**Pillar-mounted load balancer arm for long pallets**

**Who needs it, and why**
- Packing stations in our plants move long wooden pallets by hand or wait for a truck. One operator should do it alone.
- The group's automation team builds and maintains the arms: 60 a year, with ordinary workshop tools.

**The load**
- 250 kg including the pallet; the gripper comes on top.
- Pallets 2,876 x 1,196 x 200 mm, also 996 mm wide. Flanks are plain; the ends have fork openings under a 50 mm deck, between corner blocks 150 mm wide.

**Targets**
- Picks from the floor, sets down on surfaces up to 1.2 m high.
- Reaches 2.3 m from the pillar's centre at all those heights, and also close in.
- Swings 280 degrees round the pillar; the blind sector can be turned to suit the station.
- The pallet stays level and turns to any direction.
- Raising or lowering the balanced load takes at most 100 N at the handles.
- Lowering never exceeds 0.3 m/s.
- A gripper landed 15 mm off still finds the pallet.

**Safety**
- When air fails, arm and load stay put. Nothing moves by itself when air returns.
- A hanging pallet can't be released by a wrong button.
- Parked, the arm doesn't swing under a 400 N push at the handles.

**Site**
- Compressed air, 6 bar at most, G1/2. No electrical supply at the stations.
- Roof steel at 4.7 m, which may carry nothing.
- Concrete floor with female M16 anchors; at most 700 mm across at floor level.
- The hoist for installation lifts 500 kg.
- Dry, dusty halls, 5 to 40 °C, two shifts.

**Cost**
- €16,000 per arm for parts and labour.
- €15,000 at most for dedicated tooling.

---

**What hangs on the arm**

The load is 250 kg, and I budget 100 kg for a gripper that spans a 2.9 m pallet and 40 kg for wrist and column. So 390 kg hangs at the wrist. At 2.8 m that is 390 x 9.81 x 2.8 = 10.7 kN m about the pillar, and about 13 kN m with the arm's own weight.

A rope balancer on a jib is cheapest, but a long pallet would tilt and swing on it. The roof may carry nothing, so overhead rails are out. A carriage on a vertical mast keeps the load level, but with rollers 500 apart the 13 kN m presses 26 kN on each pair. Even 0.5 % of rolling drag is then 260 N at the hand. I choose a parallelogram arm on a floor pillar: its pivots turn on rolling bearings, and it keeps the forearm level.

The links are 1,500 long and swing from 36 degrees below level to 24.3 above, which gives 1,500 of lift. A pallet stands on the floor at 31.5 degrees down and rises 1.4 m from there; the rest lets the gripper settle 20 lower on its deck, and covers up to 60 of grout under the pillar. A second vertical axis at the elbow, with a 1,100 forearm, lets the load come close in. Stretched out, the arm reaches 2.80 m when level, 2.58 m at the floor and 2.67 m at the top.

**Balancing with air alone**

One cylinder in the head pushes on a lever of the upper link. With everything that hangs on the elbow I estimate 26.9 kN at full load. A 200 bore gives 18.8 kN at 6 bar, so it must be 250: 29.5 kN, less 150 N of seal friction. That leaves 29.3 kN x 288 / 1,500 = 5.6 kN at the elbow, against about 5.2 kN needed.

The rod pin sits 289 from the shoulder, nearly square to the rod when the arm is level. The cylinder's lever arm then shrinks almost as the load's does: their ratio stays within 0.6 % between floor and top, or some 30 N at the hand. Seal friction adds 150 x 289 / 1,500 = 29 N.

Moving weight is therefore precious. The forearm is a 6063 octagon, 270 x 208 with an 8 wall, about 21 kg once its openings are cut. In steel with that wall it would weigh some 40 kg more and use up most of the cylinder's reserve. Its extrusion die is the one dedicated tool of any size that I allow.

**Links and pivots**

Both links are S355 tubes of 140 x 5. The upper one carries the bending: 5.2 kN x 1.115 m = 5.8 kN m where the lever ends, or 84 MPa. The lower one mainly takes force along its length, so it can give way to the piston rod, which passes through slots in it. A smooth scallop of radius 120 lets the rod pin in; I estimate 180 MPa there, reversing as the elbow swings; this is still to be tested. It leaves too little against fatigue in two shifts, so this tube needs a thicker wall. I can't size that by proportion: with the elbow at a right angle the load twists the two links with 390 x 9.81 x 1.1 = 4.2 kN m, and a thicker lower tube takes more of it. How the tubes share the twist has to be worked out first, and then the fatigue sum. The upper tube needs that sum too, as its hose guide is welded into a hole where 5.2 kN x 0.987 m = 5.1 kN m still bends it.

Five 35 mm pins run in sealed spherical roller bearings, greased for life, which forgive small errors between the side plates. The bearing seats at both ends of a link are bored after welding in one set-up, so weld shrinkage doesn't reach the link's length.

**Turning, parking and stopping**

Slew, elbow and wrist each turn on a four-point slewing ring and are pushed by hand. A 400 N push asks for 400 x 2.8 = 1,120 N m at the slew and 440 N m at the elbow. Spring-applied calipers with a pad friction of 0.4 give 2 x 0.4 x 12.5 kN x 0.116 m = 1,160 N m and 2 x 0.4 x 6 kN x 0.098 m = 470 N m. I leave the wrist without a brake, so that the operator can always turn the pallet, and a push at the handles reaches the arm only through the wrist's axis. A rotary union lets it turn endlessly.

A stop block fits any neighbouring pair of twelve holes round the flange. The head turns 160 degrees each way, and the blind sector moves in steps of 30.

**Keeping hold of the pallet**

Squeezing plain flanks with a friction of 0.3 would take 2,450 / (2 x 0.3) = 4.1 kN, and the wood would decide whether it holds. I hook under the deck instead, through the fork openings: four hooks, 613 N each, 30 under the wood. Springs shut them and air opens them, so lost air can't drop the load. Flared stops and guides centre the gripper from 17 off. The arms telescope in steps of 50 a side, which covers the 996 pallet.

Each hook has a feeler for the pallet's end, and each shoe one for its deck. All four hooks must feel the pallet before the loaded balance comes on. The grip button gets air only at the empty balance, which returns once all four shoes stand on the deck, or if a hook loses the pallet.

If air fails, a valve shuts the cylinder and a spring-applied lock grips its rod. A lock of 30 kN would have only 12 % in hand over the 26.9 kN at full load, which is thin for a hanging load, so I take 26.9 x 1.5 = 40 kN. I reckon its length from the smaller lock's, 170 x 40 / 30 = 227, which clears the head's front plate by some 15; the maker's drawing must confirm it. A self-holding start valve drops out with the air, and only the brake button sets it again. The cylinder must then match its pilot pressure before the lock opens.

**Making sixty a year**

Castings for head and elbow would need patterns, so I build from plate, bar and tube. The head is two 15 mm aluminium side plates, routed, on a milled base, under folded sheet covers. The top flanges of pillar and column are finished loose and screwed on: the 2.1 m pillar then never goes on a large machine. Slewing rings, calipers, rod lock and valves are bought.

The elbow cheeks' dowels carry the forearm's moment, so their holes are reamed through cheeks and base together. These three pieces stay a matched set, which costs interchangeability.

Supply, pilot and brake air run in hoses of 8, 6 and 6 through the upper tube, cross to a coil in the lower one that gives slack, and go on through elbow, forearm and column to the console.

The pillar is raised, plumbed on four jacking screws and grouted first. Head frame, cylinder, lower link, upper link, forearm, column and gripper follow, then hoses and covers. For service, the head's covers come off with M5 screws, and a hatch under the forearm lets the elbow caliper out.

**Check against the brief**

- 250 kg: about 5.5 bar on paper, but without what a thicker lower tube and the hooks' catches will weigh; open until that is added. With less than about 5.6 bar of supply the loaded arm parks itself. To be confirmed by weighing.
- Both pallet widths: met, each rail comes in by up to 100, and 1,196 - 2 x 100 = 996.
- Floor to 1.2 m: met, 1.4 m.
- Reach 2.3 m: met, 2.5 m at worst, at the floor with full grout. Close in: met, with the elbow folded by 150 degrees the wrist comes to 0.93 m at every height. The long pallet must be turned to pass the pillar.
- Swing 280 degrees: met, 320, with a movable blind sector.
- Any direction: met by the endless wrist. Level: held by the parallelogram, and the column's flange is shimmed at assembly, but the links' twist tilts the pallet when the elbow is bent; how far must be worked out with the thicker tube.
- Hand force 100 N: about 60 N before bearing friction and the regulator's error, of which 0.04 bar would use up nearly all the rest; to be tested.
- Lowering 0.3 m/s: an exhaust throttle should hold 0.23; to be tested.
- Landing 15 off: met, 17.
- Air failure and return: the lock has 40 kN against 26.9, or 1.5 times; to be tested. The wrist has no brake, so a push can still turn the pallet, though not swing the arm. Its axis is upright, so the pallet shouldn't turn by itself; to be tested with the load off centre.
- No release while hanging: missed. The grip button has no air then, but if a hook's feeler fails it does, and only friction keeps the hooks in. Each hook needs a catch that the pallet's weight holds shut, whatever the valves do. An empty hook must still open in the air, to pass the pallet's end. So the hook has to dip under the weight and lock itself: how far, against what spring and behind what tooth is to be worked out, down to the lightest pallet.
- 400 N push: 4 % in hand at the slew and 7 % at the elbow, if friction reaches 0.4; to be tested. At 0.3 the calipers would hold only 870 and 350 N m, too little, so the pads must be proven to keep 0.4 in the halls' dust.
- Air only, G1/2: met. 6 bar: open, as the loaded arm needs about 5.6 before the added weight. The buyer must name the lowest pressure at the stations; if it is too low, the bore must grow.
- Dust, 5 to 40 °C, two shifts: missed, as the lower tube has too little against fatigue. Slewing rings and pivots are sealed; their life is to be tested. The temperatures are met: NBR seals and polyurethane buffers bear -20 to 80 °C.
- Roof 4.7 m: met, about 4.23 m at the top of the stroke with full grout.
- Floor: width met, a 630 plate against 700, with twelve M16 screws. At 13 kN m the worst anchor is pulled with 4 x 13 / (12 x 0.55) = 7.9 kN; whether the site's anchors and concrete bear that must be asked.
- Hoist 500 kg: met. The pillar is heaviest: tube 287, foot 94, collar and flange some 45, about 430 kg.
- Cost: not costed. Plate and tube work, bought units and a single extrusion die serve it, but the €16,000 per arm and €15,000 of tooling must be reckoned before release.
- Ordinary workshop tools: open. Boring a link's two ends in one set-up and milling the 1.4 m forearm take long machines; the team must say whether it has them or buys that work in.

The model that follows doesn't have two changes named above yet: the lower tube's thicker wall and the hooks' catches. Both protect people, so it can't be released without them. Both add weight to the arm, so the 250 kg and the rod lock's 1.5 must then be reckoned again.

design.py (build123d, millimetres) builds the pieces and their assembly, and ends with product, the parts list, where each made piece names the folder of its shop programs. Its other words: bodies: what moves as one, the first standing still; joins: how the copies of a body hold; joints: a tree, each at 0 in the pose drawn; after: joints that move first; holds_by: the pair that keeps a setting, or hand, or load; stops: copies that meet at the end of a range; loops: pins that close a linkage; cables: drawn only; order: each copy with the way it comes from, and how far; show: about six seconds of the product at work; stands: false if it is held, hung or bolted down; mounted: what a wall, door or bench holds; carries: the load of its use; yearly: how many are made in a year; spec: the ratings, loads, sizes and flows of such a product; drives: what moves each axis; tools: tool points with their payload; tolerances: datums, sizes and fits that matter, by piece. Part 1 of 5:

FILE: design.py
"""Pillar-mounted pneumatic manipulator for 250 kg, with a frame gripper for long pallets."""

import math
from collections import namedtuple
from functools import cache

from build123d import *


# ---------------------------------------------------------------- axes
RADIUS = 2800
SHOULDER_X, SHOULDER_Z = 110, 3505  # upper shoulder pin
PIN_GAP = 210  # between the two links
LINK = 1500
ELBOW_X = 90  # elbow axis ahead of the elbow pins
FOREARM = RADIUS - SHOULDER_X - LINK - ELBOW_X
SWING = (-36, 24.3)  # from level, for a stroke of 1500 that sets the shoes on a pallet on the floor, with up to 60 of grout under the foot plate
LIFT = 9.7
LEAD_IN = 0.5
DOWEL_SLIDE, DOWEL_PLAY = 2, 0.04  # the room of a dowel in its slot, along and across

# ---------------------------------------------------------------- pillar
FOOT_D, FOOT_T, FOOT_EDGE = 630, 40, 8
FOOT_DRAIN, FOOT_VENT, VENT_CIRCLE, ANCHOR_CIRCLE = 100, 8, 260, 550
PILLAR_D, PILLAR_L = 360, 2115  # the fillet weld that blends it into the foot plate is not drawn
PILLAR_WALL = 16
FLANGE_T, PILOT_H = 30, 2
# The top flange is finished loose, bedded in metal-filled resin and screwed to a collar that is welded into the pillar
COLLAR_T, COLLAR_BORE, COLLAR_PLAY, COLLAR_BEVEL, COLLAR_CIRCLE = 30, 220, 0.4, 10, 284  # turned to suit the tube's bore
SERVICE_Z, MODULE_PITCH, MODULE_W, MODULE_D, MODULE_H = 1190, 56, 50, 56, 76
BRACKET_T, BRACKET_H = 12, 70
INLET_ANGLE, INLET_D, SUPPLY_HOSE = -60, 25, 16  # where the supply hose enters the pillar

# ---------------------------------------------------------------- slewing rings, brakes and stops
Ring = namedtuple("Ring", "outside race bore height outer_circle inner_circle screw nipple lip")
SLEW_RING = Ring(466, 380, 290, 42, 430, 344, 12, 10, 0)
ELBOW_RING = Ring(330, 250, 170, 40, 296, 200, 10, 190, 0)
WRIST_RING = Ring(276, 222, 160, 36, 250, 196, 10, -45, 7)
RING_STEP, RING_BOLTS = 4, 12
BRAKE_HUB_D, BRAKE_HUB_BORE, BRAKE_HUB_L, BRAKE_CIRCLE = 106, 44, 130, 84
BRAKE_PILOT_D, BRAKE_PILOT_H = 60, 4
# Two pads with a friction of 0.4 hold 1160 N m at the slew (12.5 kN) and 470 N m at the elbow (6 kN).
Brake = namedtuple("Brake", "disc pad heel back chamber_x chamber_d top")  # the disc's diameter; the caliper, from the disc's axis
SLEW_BRAKE, ELBOW_BRAKE = Brake(264, 116, 150, 230, 116, 120, 190), Brake(230, 98, 143, 220, 125, 110, 150)
DISC_T, CALIPER_W, CALIPER_DISC, CALIPER_PAD, CALIPER_EAR = 8, 72, 60, 6, 20
Stop = namedtuple("Stop", "pin thread pin_z angle dog")  # the ISO 7379 shoulder screws of a stop block, the angle at which the dog meets it, and the dog's height
SLEW_STOP, ELBOW_STOP = Stop(16, 12, 13, 20, 68), Stop(12, 10, 10, 30, 59)
STOP_HOLES, STOP_L, STOP_SEAT = 12, 40, 22  # twelve places, 30 degrees apart; the shoulder, and how much of it lies in the rim
STOP_H, STOP_EAR = 40, 20
STOP_BUFFER = (35, 40, 14)  # diameter, length, stud; it takes the 60 J of the loaded arm at 0.5 m/s
DOG_L, DOG_W, DOG_GAP = 50, 70, 32

# ---------------------------------------------------------------- head; outlines are (x, height above its underside)
HEAD_Z = FOOT_T + PILLAR_L + FLANGE_T - PILOT_H + SLEW_RING.height
SHOULDER_H = SHOULDER_Z - HEAD_Z
INSIDE, PLATE_T = 137, 15  # half the room between the side plates, and their thickness
OUTSIDE = INSIDE + PLATE_T
BASE_T, BASE_HOLE = 30, 120
SKIRT, SKIRT_H, STEP_H = 202, 227, 320
FRONT_X, FRONT_W, FRONT_H, FRONT_ANGLE, WING_H = 236, 88, 892, 24.5, 965
HEEL, KNEE, NECK = (-422, 0), (-507, STEP_H), (-228, 1135)
EAR, ROOF_START, ROOF_END = (-272, 1141), (-280, 1197), (125, 1363)
BROW, CHIN, PLATE_FRONT = (174, 1335), (209, 1077), 204
ROOF_L, ROOF_LIP = 280, 54
COVER_T, COVER_R, COVER_GAP, PANEL_T = 2, 4, 0.6, 3
COVER_TOP = [(-200, 1219), (122, 1358), (171, 1333), (207, 1077)]
LARGE_PANEL = [(-374, 362), (52, 365), (50, 922), (-246, 714)]
SMALL_PANEL = [(-206, 912), (19, 1067), (-3, 1211), (-122, 1162)]
FRONT_PANEL_W, FRONT_PANEL_H = 112, (217, 841)
COVER_SLOTS, SLOT_L, SLOT_W = [(100, 800), (172, 770)], 56, 8
CAP_OUTLINE, CAP_T, CAP_R = [(-46, -21), (46, -21), (0, 38)], 6, 7
BAR_X, BAR_W, BAR_H = (-390, 170), 40, 50  # foot bars
WEB_X, WEB_H, WEB_WINDOW = 176, (255, 805), (160, 340)  # front plate
SPACER_D, SPACERS = 40, [(-235, 1170), (-325, 675), (-10, 985)]
STANDOFF_L = FRONT_X - WEB_X - PLATE_T
MANIFOLD, MANIFOLD_H, VALVE_PITCH = (60, 200, 100), 270, 78  # the pitch lets each valve be screwed in beside the others
GALLERY_X, SUPPLY_GALLERY, HELD_GALLERY = 25, 28, 74  # one gallery before the check valve and one behind it
CHECK_SEAT_D, MONITOR_Y = 18, 36
EXHAUST = (-373, -100)

# ---------------------------------------------------------------- links and their pivots
TUBE_D, HUB_D, HUB_L = 140, 90, 266
TUBE_WALL, HUB_WALL = 5, 12
END_T, END_SEAT, END_SLOT = 25, 17, (52, 44, 14)  # end disc with its saddle and hose slot
TUBE_START = HUB_D / 2 + END_T - END_SEAT
BEARING_BORE, BEARING_D, BEARING_W, SEAT_L = 35, 72, 28, 30  # sealed 22207
BEARING_RACE, BEARING_PLAY = 55, 0.04  # what the press fit leaves of clearance C3
SEAT_D = BEARING_D - 0.05  # a light press
PIN_L, PIN_PLAY = 294, 0.03
WASHER_D, WASHER_T = 50, 3
LEVER = (246, -152)  # rod pin, along and across the upper link; square to the rod when the arm is level, so that the balance stays even
CHEEK_T, CHEEK_R, CHEEK_IN, CHEEK_KNEE, CHEEK_EYE = 10, 15, 21, -29, 32
CHEEK_TOP = [(385, 22), (310, 57), (30, 105), (-40, 100), (-75, 40), (-62, -15), (56, -15)]
CHEEK_LUG, CHEEK_HEM = (160, 315), -97  # the lug for the rod pin, from and to, and the depth at which it begins to taper
ROD_PIN_D, ROD_PIN_HEAD = 25, 4
ROD_BOSS_D, ROD_PLAY = 35, 1.5  # the play on each side of the rod end and behind the circlip takes up the scatter of the welded cheeks
GUIDE_X, GUIDE_D, GUIDE_WALL, GUIDE_L = 513, 30, 2, 86
COIL_X, COIL_R, COIL_PITCH, COIL_TURNS = 760, 42, 60, 3  # the hoses' slack in the lower tube, for the 211 that the links slide past each other
EYE_SLOT, HOSE_SLOT, ROD_SLOT = (72, 445, 76), (400, 645, 40), (105, 225, 50)  # from, to, width
PIN_NOTCH = (281, 120, 33)  # a smooth scallop across the lower tube, for fitting the rod pin: place, radius, depth

# ---------------------------------------------------------------- lift cylinder, with the bore and tie rod pitch of ISO 15552
FOOT_PIN = (-300, 135)
BORE, BARREL_WALL, BARREL_L = 250, 5, 383
END_CAP, END_CAP_T, END_CAP_R, TIE_PITCH, TIE_L = 270, 40, 20, 220, 480
SPIGOT_H, SPIGOT_PLAY, CAP_GROOVE = 14, 0.2, (244.4, 4.7, 4)  # root, width, height above the cap
LUG_H, LUG_R, LUG_T, LUG_FOOT, LUG_SCREWS = 55, 50, 33, (160, 20), 132
PISTON_T, PISTON_PLAY, ROD_SEAT = 50, 0.6, 3
SEAL_GROOVE, BAND_GROOVE = (230, 15, 7), (247, 15, 28)  # root, width, height
BUFFER_D, BUFFER_T, BUFFER_SEAT = 80, 10, 2
ROD_D = 40
ROD_L, ROD_GROUND, ROD_FLATS = 792, 39.92, (36, 25)  # ground so that it is f7 with its chrome; flats: across, length
ROD_LEAD_IN = (0.4, 2)  # for the seal: depth, length
BUSH_D, BUSH_L, ROD_SEAL_T, PORT_X = 50, 40, 7, -100
CAP_VALVE_Y, CAP_WAY_X, CAP_WAY_D = (75, 25, -25, -75), -85, 8  # gauge, creep, match and bleed valve in the rear cap's edge, and their ways into the barrel
LOCK_D, LOCK_L, LOCK_FLANGE, LOCK_SCREWS, TRIP_Y = 125, 227, (130, 20), 104, 100  # rod lock and its trip valve
ROD_END_D, ROD_END_W, ROD_END_L = 64, 20, 94  # SA 25 C
PRESSURE, SEAL_FRICTION = 6, 150  # bar; N, which is 29 N at the handles

# ---------------------------------------------------------------- elbow and forearm
ELBOW_DROP, ELBOW_BASE_T, ELBOW_R = 115, 30, 48
ELBOW_FRONT, ELBOW_SHOULDER, ELBOW_REAR = 110, -40, -110
BEAM_W, BEAM_H, BEAM_FLAT, BEAM_SIDE, BEAM_R = 270, 208, 150, 116, 6
BEAM_WALL = 8
BEAM_X = (-170, FOREARM + 145)
BOSS_D, BOSS_PLAY, ELBOW_BOSS_T, WRIST_BOSS_T = 266, 0.4, 22, 20
BOSS_L = (BEAM_H - BEAM_SIDE) / 2
BOSS_BORE, BOSS_WEB = 200, 12
# The elbow boss's flange covers its seam on top of the beam, so there the seat is bevelled and welded through from inside
SEAM_BEVEL, SEAM_LAND, SEAM_ARC = 7.5, 1.5, 64  # at 45 degrees, ahead of the boss and behind it
SEAM_END_R, SEAM_END_H = 20, 10  # its ends run out down the beam's slopes
HATCH_HOLE, HATCH_RIM = (-57, 275, 114), 16  # from, to, width; the elbow's caliper comes out through it
NOSE_L, NOSE_LEAN, NOSE_W, NOSE_FLAT = 42, 8, 194, 104
NOSE_WALL, NOSE_RIM, NOSE_TAB, NOSE_SCREW = 4, 8, (40, 12, 84), (25, -28)
TRIM = [(-10, -75), (30, -97), (85, -100), (660, -68), (870, -58), (1186, -33), (1215, 0)]
TRIM_TOP = [(1070, 26), (190, -22), (135, 56), (-85, 56)]
TRIM_WING, TRIM_WING_L = (1092, 1250, 1150, 1270), 70
UNION_D, UNION_FLANGE, UNION_CIRCLE, UNION_SHAFT, UNION_FLATS = 70, 104, 88, 50, 40

# ---------------------------------------------------------------- column and gripper; heights from the middle of the guides
COLUMN, COLUMN_L = 120, 1686
COLUMN_WALL = 4
COLUMN_FLANGE_D, COLUMN_FLANGE_T = 238, 20
# The column's flange is finished loose, screwed to a plate that is welded into the tube, and shimmed until the gripper hangs level
COLUMN_PLATE_T, COLUMN_PLATE_PLAY, COLUMN_PLATE_HOLE, COLUMN_SCREWS = 12, 0.2, 50, 84  # its edge is ground to fit the tube, with a bevel for the weld
TOOL_D, TOOL_T, TOOL_BORE, TOOL_CIRCLE = 200, 12, 63, 170  # tool flange, 63 H7 and 8 x M12
DECK = (500, 460, 8)
GUIDE, ARM, SLEEVE, RAIL = (60, 4), (50, 3), (50, 4), (40, 3)  # square tubes: size, wall
ARM_Y, ARM_L, ARM_Z, CLAMP_X = (200, -140), 550, -1, 210
TAIL_X, INDEX_X, INDEX_PITCH = -20, 85, 50  # a set screw holds each arm's tail down, and a screw through one of three holes fixes its reach
RAIL_X, RAIL_L, SLEEVE_L, RAIL_PLAY = 525, 2760, 660, 1.2
RAIL_PIN, RAIL_PIN_Y = (6, 50), 1367  # it keeps a loosened holder on the rail
RAIL_HOSE, GROMMET_D = (60, 1215), 16  # where a hose enters and leaves the rail
BLOCK, HOLDER = (70, 70, -28, 34), (60, 56, -34, 39)  # width, length, bottom, top
HOLDER_Y = 1335  # the holders can be set 80 further in, up to where their hoses leave the rails
SHOE_X, SHOE_L, SHOE_T = (-36, 75), 210, 29
PALLET_VALVE_X, PLUNGER_OUT = 52, 17  # the sprung feeler switches after 2, so a corner may stand 15 above the pallet
SIDE_STOP_W, END_GUIDE_W, FLARE_T, FLARE_R = 120, 30, 6, 10
FLARE_DROP, FLARE_L, FLARE_ANGLE = 18, 30, 35  # side stops and end guides centre a gripper that lands 17 off
# Each jaw is a hook that slides along the rail into the fork opening in the pallet's end, under its bearer
HOOK_X, HOOK_T, JAW_LIP, JAW_STROKE = -102, 20, (32, 14), 50
JAW_X, JAW_PINS, JAW_PIN, JAW_BUSH = 4, 52, (16, 100), (20, 30)
JAW_PIN_PRESS, JAW_PIN_PLAY, STEADY_PIN_PLAY = 0.04, 0.05, 0.2  # on 16 H7: the first pin guides, the second is relieved and only keeps the jaw from turning
JAW_VALVE_DROP = 35  # a feeler in each hook, 14 proud, switches when the pallet's end is within 12, with 20 of the lip under the bearer
JAW_LOOP = (20, 30, 24)  # the hoses' slack beside the shoe, for the jaw's stroke: place, height, radius
YOKE_T, YOKE_H, YOKE_END = 20, 25, 43
CONSOLE = [(340, 54), (497, 54), (532, 235), (500, 296), (340, 296)]
CONSOLE_Y, CONSOLE_W, CONSOLE_T, CONSOLE_R, CONSOLE_SIDE_T = 130, 160, 2, 3, 3
CONSOLE_FOOT, CONSOLE_FOOT_X, SHELF, CROSS_BAR = (70, 30), 418, (140, 170, 8), 12
HANDLE, HANDLE_D, HANDLE_R, HANDLE_GAP = [(503, 30), (529, 253), (375, 212)], 14, 20, 30
PANEL_HOLE = 22.5
INDICATOR_Y, INDICATOR_L = 22, 22  # on the hood, back from its front edge; its length under the hood
BUTTONS, KNOBS, GAUGE, STOP_BUTTON = [(-50, 152), (0, 152), (50, 152)], [(-40, 42), (40, 42)], (-28, 97), (40, 97)
DISTRIBUTOR, CONSOLE_DISTRIBUTOR = (185, 0), (400, 145)
PALLET = (1196, 2876, 200)
PALLET_DROP = 20  # how far it hangs below the shoes: the room in which the lips enter and the feelers work
PALLET_BOARDS, PALLET_RUNNERS, PALLET_BLOCK = [(0, 266), (239, 158), (469, 258)], [(0, 254), (523, 150)], 330
PALLET_LAYERS = (25, 125, 28, 22)

# ---------------------------------------------------------------- holes
UP, DOWN, FORE, AFT, LEFT, RIGHT = (0, 0, 1), (0, 0, -1), (1, 0, 0), (-1, 0, 0), (0, 1, 0), (0, -1, 0)
ON, UNDER = (Align.CENTER, Align.CENTER, Align.MIN), (Align.CENTER, Align.CENTER, Align.MAX)
G14, G12 = 13.16, 20.96  # G1/4 and G1/2, ISO 228
PITCH = {4: 0.7, 5: 0.8, 6: 1, 8: 1.25, 10: 1.5, 12: 1.75, 16: 2, 20: 2.5, 24: 3, G14: 1.337, G12: 1.814}
CLEARANCE = {4: 4.5, 5: 5.5, 6: 6.6, 8: 9, 10: 11, 12: 13.5, 16: 17.5}
COUNTERBORE = {4: 8, 5: 10, 6: 11, 8: 15, 10: 18, 12: 20, 16: 26}
SUNK_HEAD = 2.24  # ISO 10642, times the thread

Drilling = namedtuple("Drilling", "at along d depth through pitch run reamed head sunk point", defaults=(True, 0, 0, False, 0, 0, 0))


def drilled(points, along, d, depth, through=True):
    return [Drilling(tuple(p), tuple(along), d, depth, through) for p in points]


def reamed(points, along, d, depth, through=False, point=0):
    """point: the angle of the cone that its drill leaves, where a smaller hole goes on."""
    return [Drilling(tuple(p), tuple(along), d, depth, through, reamed=True, point=point) for p in points]


def tapped(points, along, m, depth, through=False, pitch=0, run=0, point=0):
    """run: how deep the core drill goes."""
    pitch = pitch or PITCH[m]
    return [Drilling(tuple(p), tuple(along), m, depth, through, pitch, run or depth + (0 if through else 3 * pitch), point=point) for p in points]


def cleared(points, along, m, depth, sunk=0):
    """For a screw; sunk is the depth of its counterbore."""
    return [Drilling(tuple(p), tuple(along), CLEARANCE[m], depth, head=COUNTERBORE[m] * bool(sunk), sunk=sunk) for p in points]


def countersunk(points, along, m, depth):
    return [Drilling(tuple(p), tuple(along), CLEARANCE[m], depth, head=round(SUNK_HEAD * m, 2)) for p in points]


def handed(holes, s):
    """With s = -1, their mirror image in XZ."""
    return [h._replace(at=(h.at[0], s * h.at[1], h.at[2]), along=(h.along[0], s * h.along[1], h.along[2])) for h in holes]


def core(hole):
    return {G14: 11.8, G12: 19}.get(hole.d, round(hole.d - hole.pitch, 1))


def drill(*lists):
    """Cuts the holes into the part that is being built."""
    cutters = []
    for hole in (h for holes in lists for h in holes):
        mouth, r = Plane(hole.at, z_dir=hole.along), hole.d / 2
        steps = [(r, 0), (r, hole.depth)]
        if hole.sunk:
            steps = [(hole.head / 2, 0), (hole.head / 2, hole.sunk), (r, hole.sunk), (r, hole.depth)]
        elif hole.head:
            steps = [(hole.head / 2, 0), (r, hole.head / 2 - r), (r, hole.depth)]
        elif hole.reamed:
            steps = [(r + LEAD_IN, 0), (r, LEAD_IN), (r, hole.depth)]
            steps += [(r - 0.2, hole.depth)] * bool(hole.point)
        elif hole.run > hole.depth:
            steps += [(core(hole) / 2, hole.depth), (core(hole) / 2, hole.run)]
        if hole.point:
            tip = r / 2 * hole.reamed
            steps.append((tip, steps[-1][1] + (steps[-1][0] - tip) / math.tan(math.radians(hole.point / 2))))
        section = Wire.make_polygon([(x, 0, z) for x, z in [(0, steps[0][1]), *steps, *[(0, steps[-1][1])] * bool(steps[-1][0])]])
        cutters.append(mouth * Solid.revolve(Face(section), 360, Axis.Z))
    if cutters:
        add(cutters, mode=Mode.SUBTRACT)


def dowel_slot(hole, wider=0):
    """The outline of a slot along X for the second dowel of a pair, which only keeps the piece from turning about the first."""
    with BuildSketch(Plane(hole.at, x_dir=FORE, z_dir=hole.along)) as sketch:
        SlotCenterToCenter(DOWEL_SLIDE, hole.d + DOWEL_PLAY + 2 * wider)
    return sketch.sketch


def cut_slot(hole):
    """Cuts that slot and its lead-in into the part that is being built."""
    extrude(dowel_slot(hole), amount=hole.depth, mode=Mode.SUBTRACT)
    extrude(dowel_slot(hole, LEAD_IN), amount=LEAD_IN, taper=45, mode=Mode.SUBTRACT)


# ---------------------------------------------------------------- outlines
def polar(r, angle):
    return (r * math.cos(math.radians(angle)), r * math.sin(math.radians(angle)))


def rotated(point, angle):
    return polar(math.hypot(*point), heading((0, 0), point) + angle)


def bolt_circle(d, count, start=0):
    return [polar(d / 2, start + 360 * k / count) for k in range(count)]


def at_z(points, z):
    return [(x, y, z) for x, y in points]


def corners(x, y):
    return [(x, y), (-x, y), (-x, -y), (x, -y)]


def heading(a, b):
    return math.degrees(math.atan2(b[1] - a[1], b[0] - a[0]))


def toward(a, b, distance):
    step = polar(distance, heading(a, b))
    return (a[0] + step[0], a[1] + step[1])


def inset(points, d):
    """A polygon that runs anticlockwise, moved in by d."""
    out = []
    for before, here, after in zip(points[-1:] + points[:-1], points, points[1:] + points[:1]):
        a, b = polar(1, heading(before, here) + 90), polar(1, heading(here, after) + 90)
        k = d / (1 + a[0] * b[0] + a[1] * b[1])
        out.append((here[0] + k * (a[0] + b[0]), here[1] + k * (a[1] + b[1])))
    return out


def outline(points, radii=0):
    """A polygon with rounded corners: one radius, or one for each corner."""
    radii = radii if isinstance(radii, (list, tuple)) else [radii] * len(points)
    with BuildSketch() as sketch:
        Polygon(*points, align=None)
        for point, radius in zip(points, radii):
            if radius:
                fillet(sketch.vertices().sort_by_distance((*point, 0))[0], radius)
    return sketch.sketch


def turned(profile):
    """Revolves (radius, z) points about Z, into the part that is being built."""
    add(Solid.revolve(Face(Wire.make_polygon([(r, 0, z) for r, z in profile])), 360, Axis.Z))


def ring_profile(bore, outside, z0, z1, c=LEAD_IN):
    a, b = bore / 2, outside / 2
    return [(a + c, z0), (b - c, z0), (b, z0 + c), (b, z1 - c), (b - c, z1), (a + c, z1), (a, z1 - c), (a, z0 + c)]


def square_tube(size, wall, length):
    """EN 10219, along Z from 0."""
    with BuildPart() as part:
        with BuildSketch():
            RectangleRounded(size, size, 2 * wall)
            RectangleRounded(size - 2 * wall, size - 2 * wall, wall, mode=Mode.SUBTRACT)
        extrude(amount=length)
    return part.part


class Folds:
    """Bends along X of a flat blank. legs: lengths between the sharp corners of the underside; a positive angle folds up."""

    def __init__(self, legs, angles, t, r, start=0):
        self.angles, self.t, self.r, self.k = angles, t, r, 0.38 if r <= t else 0.43
        self.zones, self.origins = [], [start]
        for leg, angle in zip(legs, angles):
            setback = (r + t * (angle > 0)) * math.tan(math.radians(abs(angle)) / 2)
            begin = self.origins[-1] + leg - setback
            self.zones.append((begin, begin + math.radians(abs(angle)) * (r + self.k * t)))
            self.origins.append(self.zones[-1][1] - setback)

    def y(self, leg, distance):
        """Where a place on a leg lies in the blank."""
        return self.origins[leg] + distance

    def cross(self, bend, x, way=1):
        """The two points at which an outline crosses a bend squarely."""
        return [(x, y) for y in self.zones[bend][::way]]

    def axis(self, bend):
        return Axis((0, self.zones[bend][0], self.r + self.t if self.angles[bend] > 0 else -self.r), FORE)

    def place(self, leg):
        """From the blank to the folded piece."""
        if not leg:
            return Location()
        (begin, end), pivot = self.zones[leg - 1], self.axis(leg - 1).position
        return self.place(leg - 1) * Pos(pivot) * Rot(self.angles[leg - 1], 0, 0) * Pos(-pivot) * Pos(0, begin - end, 0)

    def fold(self, blank):
        """Adds the folded blank to the part that is being built."""
        face, far = blank.faces()[0], 5000
        face = face if face.normal_at().Z > 0 else -face
        limits = [-far, *(y for zone in self.zones for y in zone), far]
        for k, (y0, y1) in enumerate(zip(limits, limits[1:])):
            for strip in face.intersect(Face.make_rect(2 * far, y1 - y0, Plane((0, (y0 + y1) / 2, 0)))).faces():
                if k % 2 == 0:
                    solid = Solid.extrude(strip, (0, 0, self.t))
                else:
                    box, angle = strip.bounding_box(), self.angles[k // 2]
                    edge = Wire.make_polygon([(box.min.X, y0, 0), (box.max.X, y0, 0), (box.max.X, y0, self.t), (box.min.X, y0, self.t)])
                    solid = Solid.revolve(Face(edge), abs(angle), self.axis(k // 2) if angle > 0 else -self.axis(k // 2))
                add(self.place(k // 2) * solid)


def punch(points, d):
    """Round holes in the sketch that is being built."""
    with Locations(*[tuple(p[:2]) for p in points]):
        Circle(d / 2, mode=Mode.SUBTRACT)


def annulus(outside, bore):
    with BuildSketch() as sketch:
        Circle(outside / 2)
        punch([(0, 0)], bore)
    return sketch.sketch


def mirrored(part, about=Plane.XY):
    with BuildPart() as other:
        add(part)
        mirror(about=about, mode=Mode.REPLACE)
    return other.part


def plate(blank, thickness, *holes):
    with BuildPart() as part:
        extrude(blank, amount=thickness, dir=UP)
        drill(*holes)
    return part.part


# ================================================================ pillar
ANCHOR_HOLES = cleared(at_z(bolt_circle(ANCHOR_CIRCLE, 12, 15), FOOT_T), DOWN, 16, FOOT_T, 17)  # for M16 socket screws into the site's female anchors
FOOT_JACKS = tapped(at_z(bolt_circle(ANCHOR_CIRCLE, 4), FOOT_T), DOWN, 16, FOOT_T, True)  # for the jacking screws that plumb the pillar before it is grouted
FOOT_VENTS = drilled(at_z(bolt_circle(VENT_CIRCLE, 4, 45), FOOT_T), DOWN, FOOT_VENT, FOOT_T)  # they hold the plate on the mill, and drain the pillar


def flat_foot_plate():
    return annulus(FOOT_D, FOOT_DRAIN)


def make_foot_plate():
    with BuildPart() as part:
        extrude(flat_foot_plate(), amount=FOOT_T)
        fillet(part.faces().sort_by(Axis.Z)[-1].outer_wire().edges(), FOOT_EDGE)
        drill(ANCHOR_HOLES, FOOT_JACKS, FOOT_VENTS)
    return part.part


MODULE_SCREWS = [(-18, -26), (18, 26)]
PILLAR_INLET = drilled([(*polar(PILLAR_D / 2, INLET_ANGLE), SERVICE_Z - FOOT_T)], (*polar(-1, INLET_ANGLE), 0), INLET_D, PILLAR_WALL + 1)


def make_pillar_tube():
    with BuildPart() as part:
        Cylinder(PILLAR_D / 2, PILLAR_L, align=ON)
        Cylinder(PILLAR_D / 2 - PILLAR_WALL, PILLAR_L, align=ON, mode=Mode.SUBTRACT)
        drill(PILLAR_INLET)
    return part.part


COLLAR_D = PILLAR_D - 2 * PILLAR_WALL - COLLAR_PLAY
COLLAR_BOLTS = bolt_circle(COLLAR_CIRCLE, 12)
COLLAR_TAPS = tapped(at_z(COLLAR_BOLTS, 0), DOWN, 12, COLLAR_T, True)


def pillar_collar_profile():
    """Its top lies flush with the tube's end; the bevel takes the weld."""
    bore, r = COLLAR_BORE / 2, COLLAR_D / 2
    return [(bore, 0), (r - COLLAR_BEVEL, 0), (r, -COLLAR_BEVEL), (r, 1 - COLLAR_T), (r - 1, -COLLAR_T), (bore, -COLLAR_T)]


def make_pillar_collar():
    with BuildPart() as part:
        turned(pillar_collar_profile())
        drill(COLLAR_TAPS)
    return part.part


def outer_bolts(ring):
    return bolt_circle(ring.outer_circle, RING_BOLTS)


def inner_bolts(ring):
    return bolt_circle(ring.inner_circle, RING_BOLTS, 15)


def stop_holes(ring, stop, z):
    """The reamed seats of the stop pins, then the threads behind them."""
    angles, rim = [360 * (k + 0.5) / STOP_HOLES for k in range(STOP_HOLES)], ring.outside / 2
    return ([h for a in angles for h in reamed([(*polar(rim, a), z)], (*polar(-1, a), 0), stop.pin, STOP_SEAT, point=118)]
            + [h for a in angles for h in tapped([(*polar(rim - STOP_SEAT, a), z)], (*polar(-1, a), 0), stop.thread, stop.thread + 10)])


BRAKE_BOLTS = bolt_circle(BRAKE_CIRCLE, 8)
SEAT_Z = FLANGE_T - PILOT_H
FLANGE_RING_HOLES = tapped(at_z(outer_bolts(SLEW_RING), SEAT_Z), DOWN, 12, SEAT_Z, True)  # they take eye bolts while the pillar is set up
FLANGE_BRAKE_HOLES = tapped(at_z(BRAKE_BOLTS, FLANGE_T), DOWN, 10, FLANGE_T, True) + reamed([(0, 0, FLANGE_T)], DOWN, BRAKE_PILOT_D, FLANGE_T, True)
FLANGE_HOLES = cleared(at_z(COLLAR_BOLTS, FLANGE_T), DOWN, 12, FLANGE_T, 13)
FLANGE_STOP_HOLES = stop_holes(SLEW_RING, SLEW_STOP, SEAT_Z / 2)
RING_PLAY = 0.1


def make_top_flange():
    pilot = (SLEW_RING.race - RING_PLAY) / 2
    with BuildPart() as part:
        turned([(0, 0), (SLEW_RING.outside / 2, 0), (SLEW_RING.outside / 2, SEAT_Z), (pilot, SEAT_Z), (pilot, FLANGE_T - LEAD_IN), (pilot - LEAD_IN, FLANGE_T), (0, FLANGE_T)])
        drill(FLANGE_HOLES, FLANGE_RING_HOLES, FLANGE_BRAKE_HOLES, FLANGE_STOP_HOLES)
    return part.part


BRACKET_TAPS = tapped([(k * MODULE_PITCH + x, y, BRACKET_T) for k in (-1, 0, 1) for x, y in MODULE_SCREWS], DOWN, 5, BRACKET_T, True)


def flat_service_bracket():
    return outline(corners(MODULE_PITCH + MODULE_W / 2, BRACKET_H / 2), 5)


def make_service_bracket():
    return plate(flat_service_bracket(), BRACKET_T, BRACKET_TAPS)


# ================================================================ brake and stop of the slew and elbow axes
BRAKE_HUB_HOLES = cleared(at_z(BRAKE_BOLTS, BRAKE_HUB_L), DOWN, 10, BRAKE_HUB_L)


def brake_hub_profile():
    pilot, r, bore, c = (BRAKE_PILOT_D - 0.06) / 2, BRAKE_HUB_D / 2, BRAKE_HUB_BORE / 2, LEAD_IN
    end = [(bore, c - BRAKE_PILOT_H), (bore + c, -BRAKE_PILOT_H), (pilot - c, -BRAKE_PILOT_H), (pilot, c - BRAKE_PILOT_H), (pilot, 0), (r - c, 0), (r, c)]
    return end + [(x, BRAKE_HUB_L - z) for x, z in end[::-1]]


def make_brake_hub():
    with BuildPart() as part:
        turned(brake_hub_profile())
        drill(BRAKE_HUB_HOLES)
    return part.part


def flat_disc(brake):
    with BuildSketch() as sketch:
        Circle(brake.disc / 2)
        punch([(0, 0)], BRAKE_PILOT_D + 0.3)
        punch(BRAKE_BOLTS, CLEARANCE[10])
    return sketch.sketch


def make_brake_disc():
    return plate(flat_disc(SLEW_BRAKE), DISC_T)


def make_elbow_disc():
    return plate(flat_disc(ELBOW_BRAKE), DISC_T)


DOG_SCREWS = [(0, -20), (0, 20)]
DOG_HOLES = tapped(at_z(DOG_SCREWS, 0), DOWN, 12, 24)


def dog_x(ring):
    return ring.outside / 2 + DOG_GAP + DOG_L / 2


def stop_dog(stop):
    with BuildPart() as part:
        Box(DOG_L, DOG_W, stop.dog, align=UNDER)
        drill(DOG_HOLES)
    return part.part


def make_slew_dog():
    return stop_dog(SLEW_STOP)


def make_elbow_dog():
    return stop_dog(ELBOW_STOP)


STOP_STEP = 180 / STOP_HOLES


def buffer_seat(ring, stop, beyond=0):
    """The middle of a buffer's seat, which is parallel to the dog's flank where they meet; or a point further out on that face."""
    return rotated((ring.outside / 2 + DOG_GAP + STOP_BUFFER[0] / 2 + beyond, -DOG_W / 2 - STOP_BUFFER[1]), stop.angle)


def stop_block_holes(ring, stop):
    """For its two pins, then for its two buffers."""
    foot = STOP_L - STOP_SEAT
    pin = reamed([(*polar(ring.outside / 2 + foot, STOP_STEP), stop.pin_z)], (*polar(-1, STOP_STEP), 0), stop.pin, foot + 1, True)
    tap = tapped([(*buffer_seat(ring, stop), STOP_H / 2)], (*polar(1, stop.angle - 90), 0), 8, STOP_BUFFER[2] + 2)
    return pin + handed(pin, -1) + tap + handed(tap, -1)


def flat_stop_block(ring, stop):
    """A foot that spans two holes of the rim, and a lug between the buffers; the origin lies on the axis."""
    rim, flat = ring.outside / 2, ring.outside / 2 + STOP_L - STOP_SEAT
    neck = (flat - rotated(buffer_seat(ring, stop), -STOP_STEP)[0]) / math.cos(math.radians(stop.angle - STOP_STEP))
    half = [buffer_seat(ring, stop, STOP_EAR), buffer_seat(ring, stop, neck), rotated((flat, STOP_EAR), STOP_STEP), rotated((rim - 10, STOP_EAR), STOP_STEP)]
    with BuildSketch() as sketch:
        add(outline(half + [(x, -y) for x, y in half[::-1]], [2, 7.5, 4, 0, 0, 4, 7.5, 2]))
        Circle(rim + RING_PLAY, mode=Mode.SUBTRACT)
    return sketch.sketch


def make_slew_stop():
    return plate(flat_stop_block(SLEW_RING, SLEW_STOP), STOP_H, stop_block_holes(SLEW_RING, SLEW_STOP))


def make_elbow_stop():
    return plate(flat_stop_block(ELBOW_RING, ELBOW_STOP), STOP_H, stop_block_holes(ELBOW_RING, ELBOW_STOP))


# ================================================================ head frame
def wing_x(y):
    """The inside of the front cover's chamfer at a distance y from the middle."""
    return FRONT_X - (y - FRONT_W) * math.tan(math.radians(FRONT_ANGLE))


BAR_Y = OUTSIDE + BAR_W / 2
BAR_SCREWS_X, BAR_DOWELS_X, BAR_SIDE_X = (-365, -280, -195, -114, 0, 126), (-312, 102), (-345, -238, -150, -78, 78, 152)
SKIRT_SCREWS = [(x, BASE_T / 2) for x in (-345, -150, 50)]
CHIN_SCREWS = [(y, BASE_T / 2) for y in (-60, 60)]
CALIPER_EARS, CALIPER_TAPS = [(208 + x, y) for x, y in corners(12, 48)], [(193 + x, y) for x, y in corners(13, 22)]  # slew, elbow
BASE_RING_HOLES = cleared(at_z(inner_bolts(SLEW_RING), BASE_T), DOWN, 12, BASE_T, 13)
BASE_DOG_HOLES = cleared([(x - dog_x(SLEW_RING), y, BASE_T) for x, y in DOG_SCREWS], DOWN, 12, BASE_T, 13)
BASE_BAR_TAPS = tapped([(x, s * BAR_Y, BASE_T) for s in (-1, 1) for x in BAR_SCREWS_X], DOWN, 12, BASE_T, True)
BASE_DOWELS = reamed([(x, s * BAR_Y, BASE_T) for s in (-1, 1) for x in BAR_DOWELS_X], DOWN, 10, 15)
BASE_TAPS = tapped(at_z(CALIPER_EARS, BASE_T), DOWN, 12, BASE_T, True) + tapped([(*EXHAUST, BASE_T)], DOWN, G14, BASE_T, True)
BASE_EDGE_TAPS = [h for s in (-1, 1) for h in tapped([(x, s * SKIRT, z) for x, z in SKIRT_SCREWS], (0, -s, 0), 5, 12)] + tapped([(FRONT_X, y, z) for y, z in CHIN_SCREWS], AFT, 5, 12)


def flat_base_plate():
    half = [(FRONT_X, FRONT_W - 2), (wing_x(SKIRT) - 1, SKIRT), (HEEL[0] + 2, SKIRT)]
    with BuildSketch() as sketch:
        add(outline(half + [(x, -y) for x, y in half[::-1]], 5))
        punch([(0, 0)], BASE_HOLE)
    return sketch.sketch


def make_base_plate():
    return plate(flat_base_plate(), BASE_T, BASE_RING_HOLES, BASE_DOG_HOLES, BASE_BAR_TAPS, BASE_DOWELS, BASE_TAPS, BASE_EDGE_TAPS)


BAR_SIDE_H = 32
BAR_HOLES = cleared([(x, 0, BAR_H) for x in BAR_SCREWS_X], DOWN, 12, BAR_H, 13)
BAR_DOWEL_HOLE, BAR_DOWEL_SLOT = reamed([(x, 0, 0) for x in BAR_DOWELS_X], UP, 10, 17)  # the rear dowel locates the bar, and the front one stands in a slot
BAR_TAPS = tapped([(x, -BAR_W / 2, BAR_SIDE_H) for x in BAR_SIDE_X], LEFT, 12, BAR_W, True)
BAR_SIDE_DOWELS = reamed([(x, -BAR_W / 2, BAR_SIDE_H) for x in BAR_DOWELS_X], LEFT, 12, BAR_W, True)  # they bring the side plates' pin holes into line
BAR_KEY_HOLES = drilled([(x, 0, BAR_H) for x, y in inner_bolts(SLEW_RING) if y > OUTSIDE], DOWN, 25, BAR_H)  # for checking the slewing ring's screws


def make_foot_bar():
    with BuildPart() as part:
        with Locations((sum(BAR_X) / 2, 0, 0)):
            Box(BAR_X[1] - BAR_X[0], BAR_W, BAR_H, align=ON)
        drill(BAR_HOLES, [BAR_DOWEL_HOLE], BAR_TAPS, BAR_SIDE_DOWELS, BAR_KEY_HOLES)
        cut_slot(BAR_DOWEL_SLOT)
    return part.part


def pin_holes(points, flush):
    """Bores for pivot pins in a side plate or elbow cheek; flush: with a recess for the pin washer."""
    return [Drilling((x, y, PLATE_T), DOWN, BEARING_BORE, PLATE_T, reamed=True, head=(WASHER_D + 0.5) * flush, sunk=WASHER_T * flush) for x, y in points]


def edge_taps(a, b, distances):
    """M5 in the side plate's edge from a to b, which has the plate on its right."""
    return tapped([(*toward(a, b, s), PLATE_T / 2) for s in distances], (*polar(1, heading(a, b) - 90), 0), 5, 12)


SHOULDER_PINS = [(SHOULDER_X, SHOULDER_H), (SHOULDER_X, SHOULDER_H - PIN_GAP)]
WEB_SCREWS_H = (290, 535, 780)
COVER_SCREWS = [(-455, 365), (-345, 740), (-190, 1180), (130, 1180), (150, 880), (150, 370)]
PANEL_RIM = 22  # round the service windows behind the panels
REAR_SCREWS, HEEL_SCREWS, ROOF_SCREWS = (90, 485, 820), (120,), (70, 250)
PLATE_PINS = pin_holes(SHOULDER_PINS, False) + pin_holes([FOOT_PIN], True)
PLATE_BAR_HOLES = cleared([(x, BASE_T + BAR_SIDE_H, 0) for x in BAR_SIDE_X], UP, 12, PLATE_T)
PLATE_DOWELS = reamed([(x, BASE_T + BAR_SIDE_H, PLATE_T) for x in BAR_DOWELS_X], DOWN, 12, PLATE_T, True)
PLATE_DOWEL_HOLE, PLATE_DOWEL_SLOT = PLATE_DOWELS  # round at the rear, where the load lifts the plate; a slot in front, where it stands on the base
PLATE_WEB_HOLES = countersunk([(WEB_X + PLATE_T / 2, h, PLATE_T) for h in WEB_SCREWS_H], DOWN, 8, PLATE_T)
PLATE_SPACER_HOLES = countersunk(at_z(SPACERS, PLATE_T), DOWN, 12, PLATE_T)
PLATE_COVER_TAPS = tapped(at_z(COVER_SCREWS, PLATE_T), DOWN, 5, PLATE_T, True)
PLATE_PANEL_TAPS = tapped(at_z(inset(LARGE_PANEL, PANEL_RIM - 8) + inset(SMALL_PANEL, PANEL_RIM - 8), PLATE_T), DOWN, 5, PLATE_T, True)
PLATE_REAR_TAPS = edge_taps(HEEL, KNEE, HEEL_SCREWS) + edge_taps(KNEE, NECK, REAR_SCREWS)
PLATE_ROOF_TAPS = edge_taps(ROOF_START, ROOF_END, ROOF_SCREWS)


def flat_side_plate():
    heel = (HEEL[0] + (KNEE[0] - HEEL[0]) * BASE_T / STEP_H, BASE_T)
    points = [heel, (PLATE_FRONT, BASE_T), (PLATE_FRONT, WING_H + 10), CHIN, BROW, ROOF_END, ROOF_START, EAR, NECK, KNEE]
    with BuildSketch() as sketch:
        add(outline(points, [0, 0, 0, 50, 30, 50, 10, 10, 8, 30]))
        for panel in (LARGE_PANEL, SMALL_PANEL):
            add(outline(inset(panel, PANEL_RIM), 16), mode=Mode.SUBTRACT)
    return sketch.sketch


@cache
def make_side_plate_right():
    with BuildPart() as part:
        extrude(flat_side_plate(), amount=PLATE_T, dir=UP)
        drill(PLATE_PINS, PLATE_BAR_HOLES, [PLATE_DOWEL_HOLE], PLATE_WEB_HOLES, PLATE_SPACER_HOLES, PLATE_COVER_TAPS, PLATE_PANEL_TAPS, PLATE_REAR_TAPS, PLATE_ROOF_TAPS)
        cut_slot(PLATE_DOWEL_SLOT)
    return part.part


def make_side_plate_left():
    return mirrored(make_side_plate_right())


FRONT_SCREWS = [(y, h) for h in (WEB_H[0] + 25, WEB_H[1] - 25) for y in (-44, 44)]
MANIFOLD_SCREWS = [(y, (SUPPLY_GALLERY + HELD_GALLERY) / 2) for y in (-70, 70)]
WEB_TAPS = tapped(at_z(FRONT_SCREWS, PLATE_T), DOWN, 5, PLATE_T, True) + tapped([(y, MANIFOLD_H + h, PLATE_T) for y, h in MANIFOLD_SCREWS], DOWN, 6, PLATE_T, True)
WEB_EDGE_TAPS = [h for s in (-1, 1) for h in tapped([(s * INSIDE, y, PLATE_T / 2) for y in WEB_SCREWS_H], (-s, 0, 0), 8, 20)]


def flat_front_plate():
    with BuildSketch() as sketch:
        with Locations((0, sum(WEB_H) / 2)):
            Rectangle(2 * INSIDE, WEB_H[1] - WEB_H[0])
            RectangleRounded(*WEB_WINDOW, 30, mode=Mode.SUBTRACT)
    return sketch.sketch


def make_front_plate():
    return plate(flat_front_plate(), PLATE_T, WEB_TAPS, WEB_EDGE_TAPS)


def end_taps(length, m, depth):
    return tapped([(0, 0, 0)], UP, m, depth) + tapped([(0, 0, length)], DOWN, m, depth)


def shaft_profile(d, length, c=1):
    return [(0, 0), (d / 2 - c, 0), (d / 2, c), (d / 2, length - c), (d / 2 - c, length), (0, length)]


SPACER_TAPS = end_taps(2 * INSIDE, 12, 25)


def make_frame_spacer():
    with BuildPart() as part:
        turned(shaft_profile(SPACER_D, 2 * INSIDE))
        drill(SPACER_TAPS)
    return part.part

MANIFOLD_HOLES = cleared([(0, y, z) for y, z in MANIFOLD_SCREWS], FORE, 6, MANIFOLD[0], 22)
MANIFOLD_PORTS = [h for k, m in ((-1, G14), (0, G12), (1, G14)) for h in tapped([(GALLERY_X, k * VALVE_PITCH, MANIFOLD[2])], DOWN, m, 15, run=MANIFOLD[2] - HELD_GALLERY + 1)]
MANIFOLD_ENDS = tapped([(GALLERY_X, -MANIFOLD[1] / 2, SUPPLY_GALLERY)], LEFT, G12, 15, run=MANIFOLD[1] / 2 + MONITOR_Y + 7, point=118)
MANIFOLD_ENDS += [h for s in (1, -1) for h in tapped([(GALLERY_X, s * MANIFOLD[1] / 2, HELD_GALLERY)], (0, -s, 0), G14, 15, run=MANIFOLD[1] / 2 - 6, point=118)]
CHECK_PORT = tapped([(GALLERY_X, 0, 0)], UP, G12, 15, run=22) + reamed([(GALLERY_X, 0, 0)], UP, CHECK_SEAT_D, HELD_GALLERY, True)
MONITOR_PORT = tapped([(0, MONITOR_Y, SUPPLY_GALLERY)], FORE, G14, 12, run=GALLERY_X)


def make_valve_plate():
    with BuildPart() as part:
        Box(*MANIFOLD, align=(Align.MIN, Align.CENTER, Align.MIN))
        drill(MANIFOLD_HOLES, MANIFOLD_PORTS, MANIFOLD_ENDS, CHECK_PORT, MONITOR_PORT)
    return part.part


# ================================================================ head covers
STEP_ANGLE = math.degrees(math.atan2(SKIRT - OUTSIDE, STEP_H - SKIRT_H))
SIDE_FOLDS = Folds([SKIRT_H, math.hypot(SKIRT - OUTSIDE, STEP_H - SKIRT_H)], [-STEP_ANGLE, STEP_ANGLE], COVER_T, COVER_R)
PANEL_RADII = {"large": [10, 22, 8, 40], "small": [7, 25, 12, 25]}


def cap_outline(play=0):
    return outline(inset(CAP_OUTLINE, -play), CAP_R + play)


def flat_side_cover():
    f, rise = SIDE_FOLDS, SIDE_FOLDS.y(2, -STEP_H)
    front, skirt_front = wing_x(OUTSIDE) + 2, wing_x(SKIRT) + 2
    skirt_rear = HEEL[0] + (KNEE[0] - HEEL[0]) * SKIRT_H / STEP_H - 4
    points = [(HEEL[0] - 3, 0), (skirt_front, 0), *f.cross(0, skirt_front), *f.cross(1, front), (front, WING_H + rise),
              *[(x, h + rise) for x, h in COVER_TOP[::-1]], *f.cross(1, KNEE[0] - 3, -1), *f.cross(0, skirt_rear, -1)]
    with BuildSketch() as sketch:
        add(outline(points, [0] * 7 + [50, 30, 50, 12] + [0] * 4))
        with Locations((0, rise)):
            add(outline(LARGE_PANEL, PANEL_RADII["large"]), mode=Mode.SUBTRACT)
            add(outline(SMALL_PANEL, PANEL_RADII["small"]), mode=Mode.SUBTRACT)
            with Locations(Pos(*SHOULDER_PINS[0]), Pos(*SHOULDER_PINS[1]) * Rot(0, 0, 180)):
                add(cap_outline(1), mode=Mode.SUBTRACT)
            with Locations(*COVER_SLOTS):
                SlotOverall(SLOT_L, SLOT_W, rotation=90, mode=Mode.SUBTRACT)
            punch(COVER_SCREWS, 6)
        punch(SKIRT_SCREWS, 6)
    return sketch.sketch


@cache
def make_side_cover_right():
    with BuildPart() as part:
        SIDE_FOLDS.fold(flat_side_cover())
    return part.part


def make_side_cover_left():
    return mirrored(make_side_cover_right())


def wing_l(y):
    """The front cover's chamfer, from its bend to a side cover whose inside is at y."""
    return (y - COVER_GAP - COVER_T * math.sin(math.radians(FRONT_ANGLE)) - FRONT_W) / math.cos(math.radians(FRONT_ANGLE))


FRONT_FOLDS = Folds([wing_l(SKIRT), 2 * FRONT_W], [-FRONT_ANGLE, -FRONT_ANGLE], COVER_T, COVER_R)
FRONT_MIDDLE = FRONT_FOLDS.y(1, FRONT_W)


def flat_front_cover():
    """X runs up the head."""
    f = FRONT_FOLDS
    half = [(0, f.y(2, wing_l(SKIRT))), (SKIRT_H, f.y(2, wing_l(SKIRT))), (STEP_H, f.y(2, wing_l(OUTSIDE))), (WING_H, f.y(2, wing_l(OUTSIDE))), (FRONT_H, f.zones[1][1] + 1)]
    with BuildSketch() as sketch:
        add(outline([(x, 2 * FRONT_MIDDLE - y) for x, y in half] + half[::-1]))
        with Locations((0, FRONT_MIDDLE)):
            punch([(h, y) for y, h in FRONT_SCREWS + CHIN_SCREWS], 6)
            with Locations((sum(WEB_H) / 2, 0)):
                RectangleRounded(WEB_WINDOW[1] + 100, FRONT_PANEL_W - 24, 12, mode=Mode.SUBTRACT)
    return sketch.sketch


def make_front_cover():
    with BuildPart() as part:
        FRONT_FOLDS.fold(flat_front_cover())
    return part.part


REAR_FOLDS = Folds([math.dist(HEEL, KNEE)], [heading(KNEE, NECK) - heading(HEEL, KNEE)], COVER_T, COVER_R)
ROOF_FOLDS = Folds([ROOF_L], [heading(ROOF_END, ROOF_START) - heading(ROOF_START, EAR)], COVER_T, COVER_R)


def flat_rear_cover():
    f, slant = REAR_FOLDS, math.dist(HEEL, KNEE) / STEP_H
    half = [(SKIRT - COVER_GAP, 0), (SKIRT - COVER_GAP, SKIRT_H * slant - 2), (OUTSIDE - COVER_GAP, f.zones[0][0] - 2), (OUTSIDE - COVER_GAP, f.y(1, math.dist(KNEE, NECK) - 14))]
    with BuildSketch() as sketch:
        add(outline(half + [(-x, y) for x, y in half[::-1]]))
        punch([(s * (INSIDE + PLATE_T / 2), y) for s in (-1, 1) for y in (*HEEL_SCREWS, *(f.y(1, v) for v in REAR_SCREWS))], 6)
    return sketch.sketch


def make_rear_cover():
    with BuildPart() as part:
        REAR_FOLDS.fold(flat_rear_cover())
    return part.part


def flat_roof():
    half, end = OUTSIDE - COVER_GAP, ROOF_FOLDS.y(1, ROOF_LIP)
    with BuildSketch() as sketch:
        add(outline([(-half, 0), (half, 0), (half, end), (-half, end)], 3))
        punch([(s * (INSIDE + PLATE_T / 2), ROOF_L - v) for s in (-1, 1) for v in ROOF_SCREWS], 6)
    return sketch.sketch


def make_roof():
    with BuildPart() as part:
        ROOF_FOLDS.fold(flat_roof())
    return part.part


def flat_side_panel(points, radii):
    with BuildSketch() as sketch:
        add(outline(inset(points, 1), [r - 1 for r in radii]))
        punch(inset(points, PANEL_RIM - 8), CLEARANCE[5])
    return sketch.sketch


def flat_large_panel():
    return flat_side_panel(LARGE_PANEL, PANEL_RADII["large"])


def flat_small_panel():
    return flat_side_panel(SMALL_PANEL, PANEL_RADII["small"])


def flat_front_panel():
    with BuildSketch() as sketch:
        with Locations((0, sum(FRONT_PANEL_H) / 2)):
            RectangleRounded(FRONT_PANEL_W, FRONT_PANEL_H[1] - FRONT_PANEL_H[0], 14)
        punch(FRONT_SCREWS, CLEARANCE[5])
    return sketch.sketch


def make_large_panel():
    return plate(flat_large_panel(), PANEL_T)


def make_small_panel():
    return plate(flat_small_panel(), PANEL_T)


def make_front_panel():
    return plate(flat_front_panel(), PANEL_T)


# ================================================================ pivots
PIN_TAPS = end_taps(PIN_L, 8, 22)
PLUG_D, PLUG_L = BEARING_BORE - 0.2, OUTSIDE - PIN_L / 2  # the spigot of caps and washers seats on the end of the pin
CAP_HOLE = countersunk([(0, 0, CAP_T)], DOWN, 8, CAP_T + PLUG_L)
WASHER_HOLE = countersunk([(0, 0, 0)], DOWN, 8, PLUG_L)
SHIM_L = INSIDE - HUB_L / 2 + SEAT_L - BEARING_W - 0.1  # faced to suit, for 0.1 of play a side


def make_pivot_pin():
    with BuildPart() as part:
        turned(shaft_profile(BEARING_BORE - PIN_PLAY, PIN_L))
        drill(PIN_TAPS)
    return part.part


def make_pivot_cap():
    with BuildPart() as part:
        extrude(cap_outline(), amount=CAP_T)
        turned([(0, 0), (PLUG_D / 2, 0), (PLUG_D / 2, LEAD_IN - PLUG_L), (PLUG_D / 2 - LEAD_IN, -PLUG_L), (0, -PLUG_L)])
        drill(CAP_HOLE)
    return part.part


def pin_washer_profile():
    r, plug, c = WASHER_D / 2, PLUG_D / 2, LEAD_IN
    return [(0, -PLUG_L), (plug - c, -PLUG_L), (plug, c - PLUG_L), (plug, -WASHER_T), (r - c, -WASHER_T), (r, c - WASHER_T), (r, -c), (r - c, 0), (0, 0)]


def make_pin_washer():
    with BuildPart() as part:
        turned(pin_washer_profile())
        drill(WASHER_HOLE)
    return part.part


def bearing_shim_profile():
    """Its collar bears on the inner ring; the taper on its rim leads the link in between the plates."""
    bore, collar, rim, c = BEARING_BORE / 2 + 0.1, BEARING_BORE / 2 + 5, BEARING_D / 2 - 0.5, LEAD_IN
    return [(bore, c), (bore + c, 0), (collar, 0), (collar, 1), (rim - c, 1), (rim, 1 + c), (rim, SHIM_L - 2), (rim - 4, SHIM_L), (bore + c, SHIM_L), (bore, SHIM_L - c)]


def make_bearing_shim():
    with BuildPart() as part:
        turned(bearing_shim_profile())
    return part.part


# ================================================================ links
TUBE_L = LINK - 2 * TUBE_START
GUIDE_HOLE = drilled([(GUIDE_X, 0, -TUBE_D / 2)], UP, GUIDE_D, 2 * TUBE_WALL)


def link_tube():
    """Along X, from the shoulder pin's axis."""
    with BuildPart() as part:
        with BuildSketch(Plane.YZ.offset(TUBE_START)):
            Circle(TUBE_D / 2)
            Circle(TUBE_D / 2 - TUBE_WALL, mode=Mode.SUBTRACT)
        extrude(amount=TUBE_L)
    return part.part


def make_upper_tube():
    with BuildPart() as part:
        add(link_tube())
        drill(GUIDE_HOLE)
    return part.part


def long_slot(start, end, width):
    with BuildSketch() as sketch:
        with Locations(((start + end) / 2, 0)):
            RectangleRounded(end - start, width, min(width / 2 - 3, 22))
    return sketch.sketch


def pin_notch():
    place, radius, depth = PIN_NOTCH
    with BuildSketch(Plane.XZ) as sketch:
        with Locations((place, TUBE_D / 2 - depth + radius)):
            Circle(radius)
    return sketch.sketch


def make_lower_tube():
    with BuildPart() as part:
        add(link_tube())
        extrude(pin_notch(), amount=TUBE_D / 2, both=True, mode=Mode.SUBTRACT)
        for slot, way in ((EYE_SLOT, UP), (HOSE_SLOT, UP), (ROD_SLOT, DOWN)):
            extrude(long_slot(*slot), amount=TUBE_D, dir=way, mode=Mode.SUBTRACT)
    return part.part


def link_hub_profile():
    seat, bore, r, c = SEAT_D / 2, HUB_D / 2 - HUB_WALL, HUB_D / 2, 1
    end = [(bore, SEAT_L), (seat, SEAT_L), (seat, c), (seat + c, 0), (r - c, 0), (r, c)]
    return [(x, z - HUB_L / 2) for x, z in end] + [(x, HUB_L / 2 - z) for x, z in end[::-1]]


def make_link_hub():
    with BuildPart() as part:
        turned(link_hub_profile())
    return part.part


END_PILOT = (TUBE_D - 2 * TUBE_WALL - 0.6, 3)


def end_disc_profile():
    (pilot, h), c = END_PILOT, LEAD_IN
    return [(0, -h), (pilot / 2 - c, -h), (pilot / 2, c - h), (pilot / 2, 0), (TUBE_D / 2, 0), (TUBE_D / 2, END_T), (0, END_T)]


def end_disc_slot():
    with BuildSketch() as sketch:
        with Locations((END_SLOT[0], 0)):
            SlotOverall(END_SLOT[1], END_SLOT[2], rotation=90)
    return sketch.sketch


def make_end_disc():
    with BuildPart() as part:
        turned(end_disc_profile())
        with Locations((0, 0, TUBE_START)):
            Cylinder(HUB_D / 2, HUB_L, rotation=(90, 0, 0), mode=Mode.SUBTRACT)
        extrude(end_disc_slot(), amount=END_T, both=True, mode=Mode.SUBTRACT)
    return part.part


CHEEK_STEP = TUBE_D / 2 - CHEEK_IN
CHEEK_FOLDS = Folds([CHEEK_KNEE - CHEEK_STEP, CHEEK_STEP * math.sqrt(2)], [45, -45], CHEEK_T, CHEEK_R)
CHEEK_PIN_HOLE = reamed([(*LEVER, CHEEK_T)], DOWN, ROD_PIN_D, CHEEK_T, True)


def flat_lever_cheek():
    f, rise, rear = CHEEK_FOLDS, CHEEK_FOLDS.y(2, -CHEEK_KNEE), CHEEK_TOP[-1][0]
    (back, front), low, hem = CHEEK_LUG, LEVER[1] - CHEEK_EYE, f.zones[0][1] + 16
    points = [(rear, hem), (back, hem), *f.cross(0, back, -1), (back, CHEEK_HEM), (LEVER[0] - 38, CHEEK_HEM), (LEVER[0] - 27, low), (LEVER[0] + 27, low), (front, CHEEK_HEM), *f.cross(0, front),
              (front, f.zones[0][1] + 12), (CHEEK_TOP[0][0], f.zones[1][0] - 8), *f.cross(1, CHEEK_TOP[0][0]), *[(a, b + rise) for a, b in CHEEK_TOP], *f.cross(1, rear, -1)]
    with BuildSketch() as sketch:
        add(outline(points, [6, 15, 0, 0, 8, 15, 32, 32, 20, 0, 0, 20, 12, 0, 0, 12, 60, 60, 40, 40, 6, 0, 0, 0]))
        punch([(0, rise)], HUB_D + 0.4)
    return sketch.sketch


@cache
def make_lever_cheek_right():
    with BuildPart() as part:
        CHEEK_FOLDS.fold(flat_lever_cheek())
        drill(CHEEK_PIN_HOLE)
    return part.part


def make_lever_cheek_left():
    return mirrored(make_lever_cheek_right())


def make_hose_guide():
    with BuildPart() as part:
        Cylinder(GUIDE_D / 2, GUIDE_L, align=ON)
        Cylinder(GUIDE_D / 2 - GUIDE_WALL, GUIDE_L, align=ON, mode=Mode.SUBTRACT)
    return part.part


ROD_PIN_GRIP = 2 * (CHEEK_IN + CHEEK_T) + ROD_PLAY
CIRCLIP = (23.9, 1.3)  # DIN 471 groove for 25
ROD_BOSS_L = CHEEK_IN - ROD_END_W / 2 - ROD_PLAY
ROD_BOSS_HOLE = reamed([(0, 0, 0)], UP, ROD_PIN_D, ROD_BOSS_L, True)
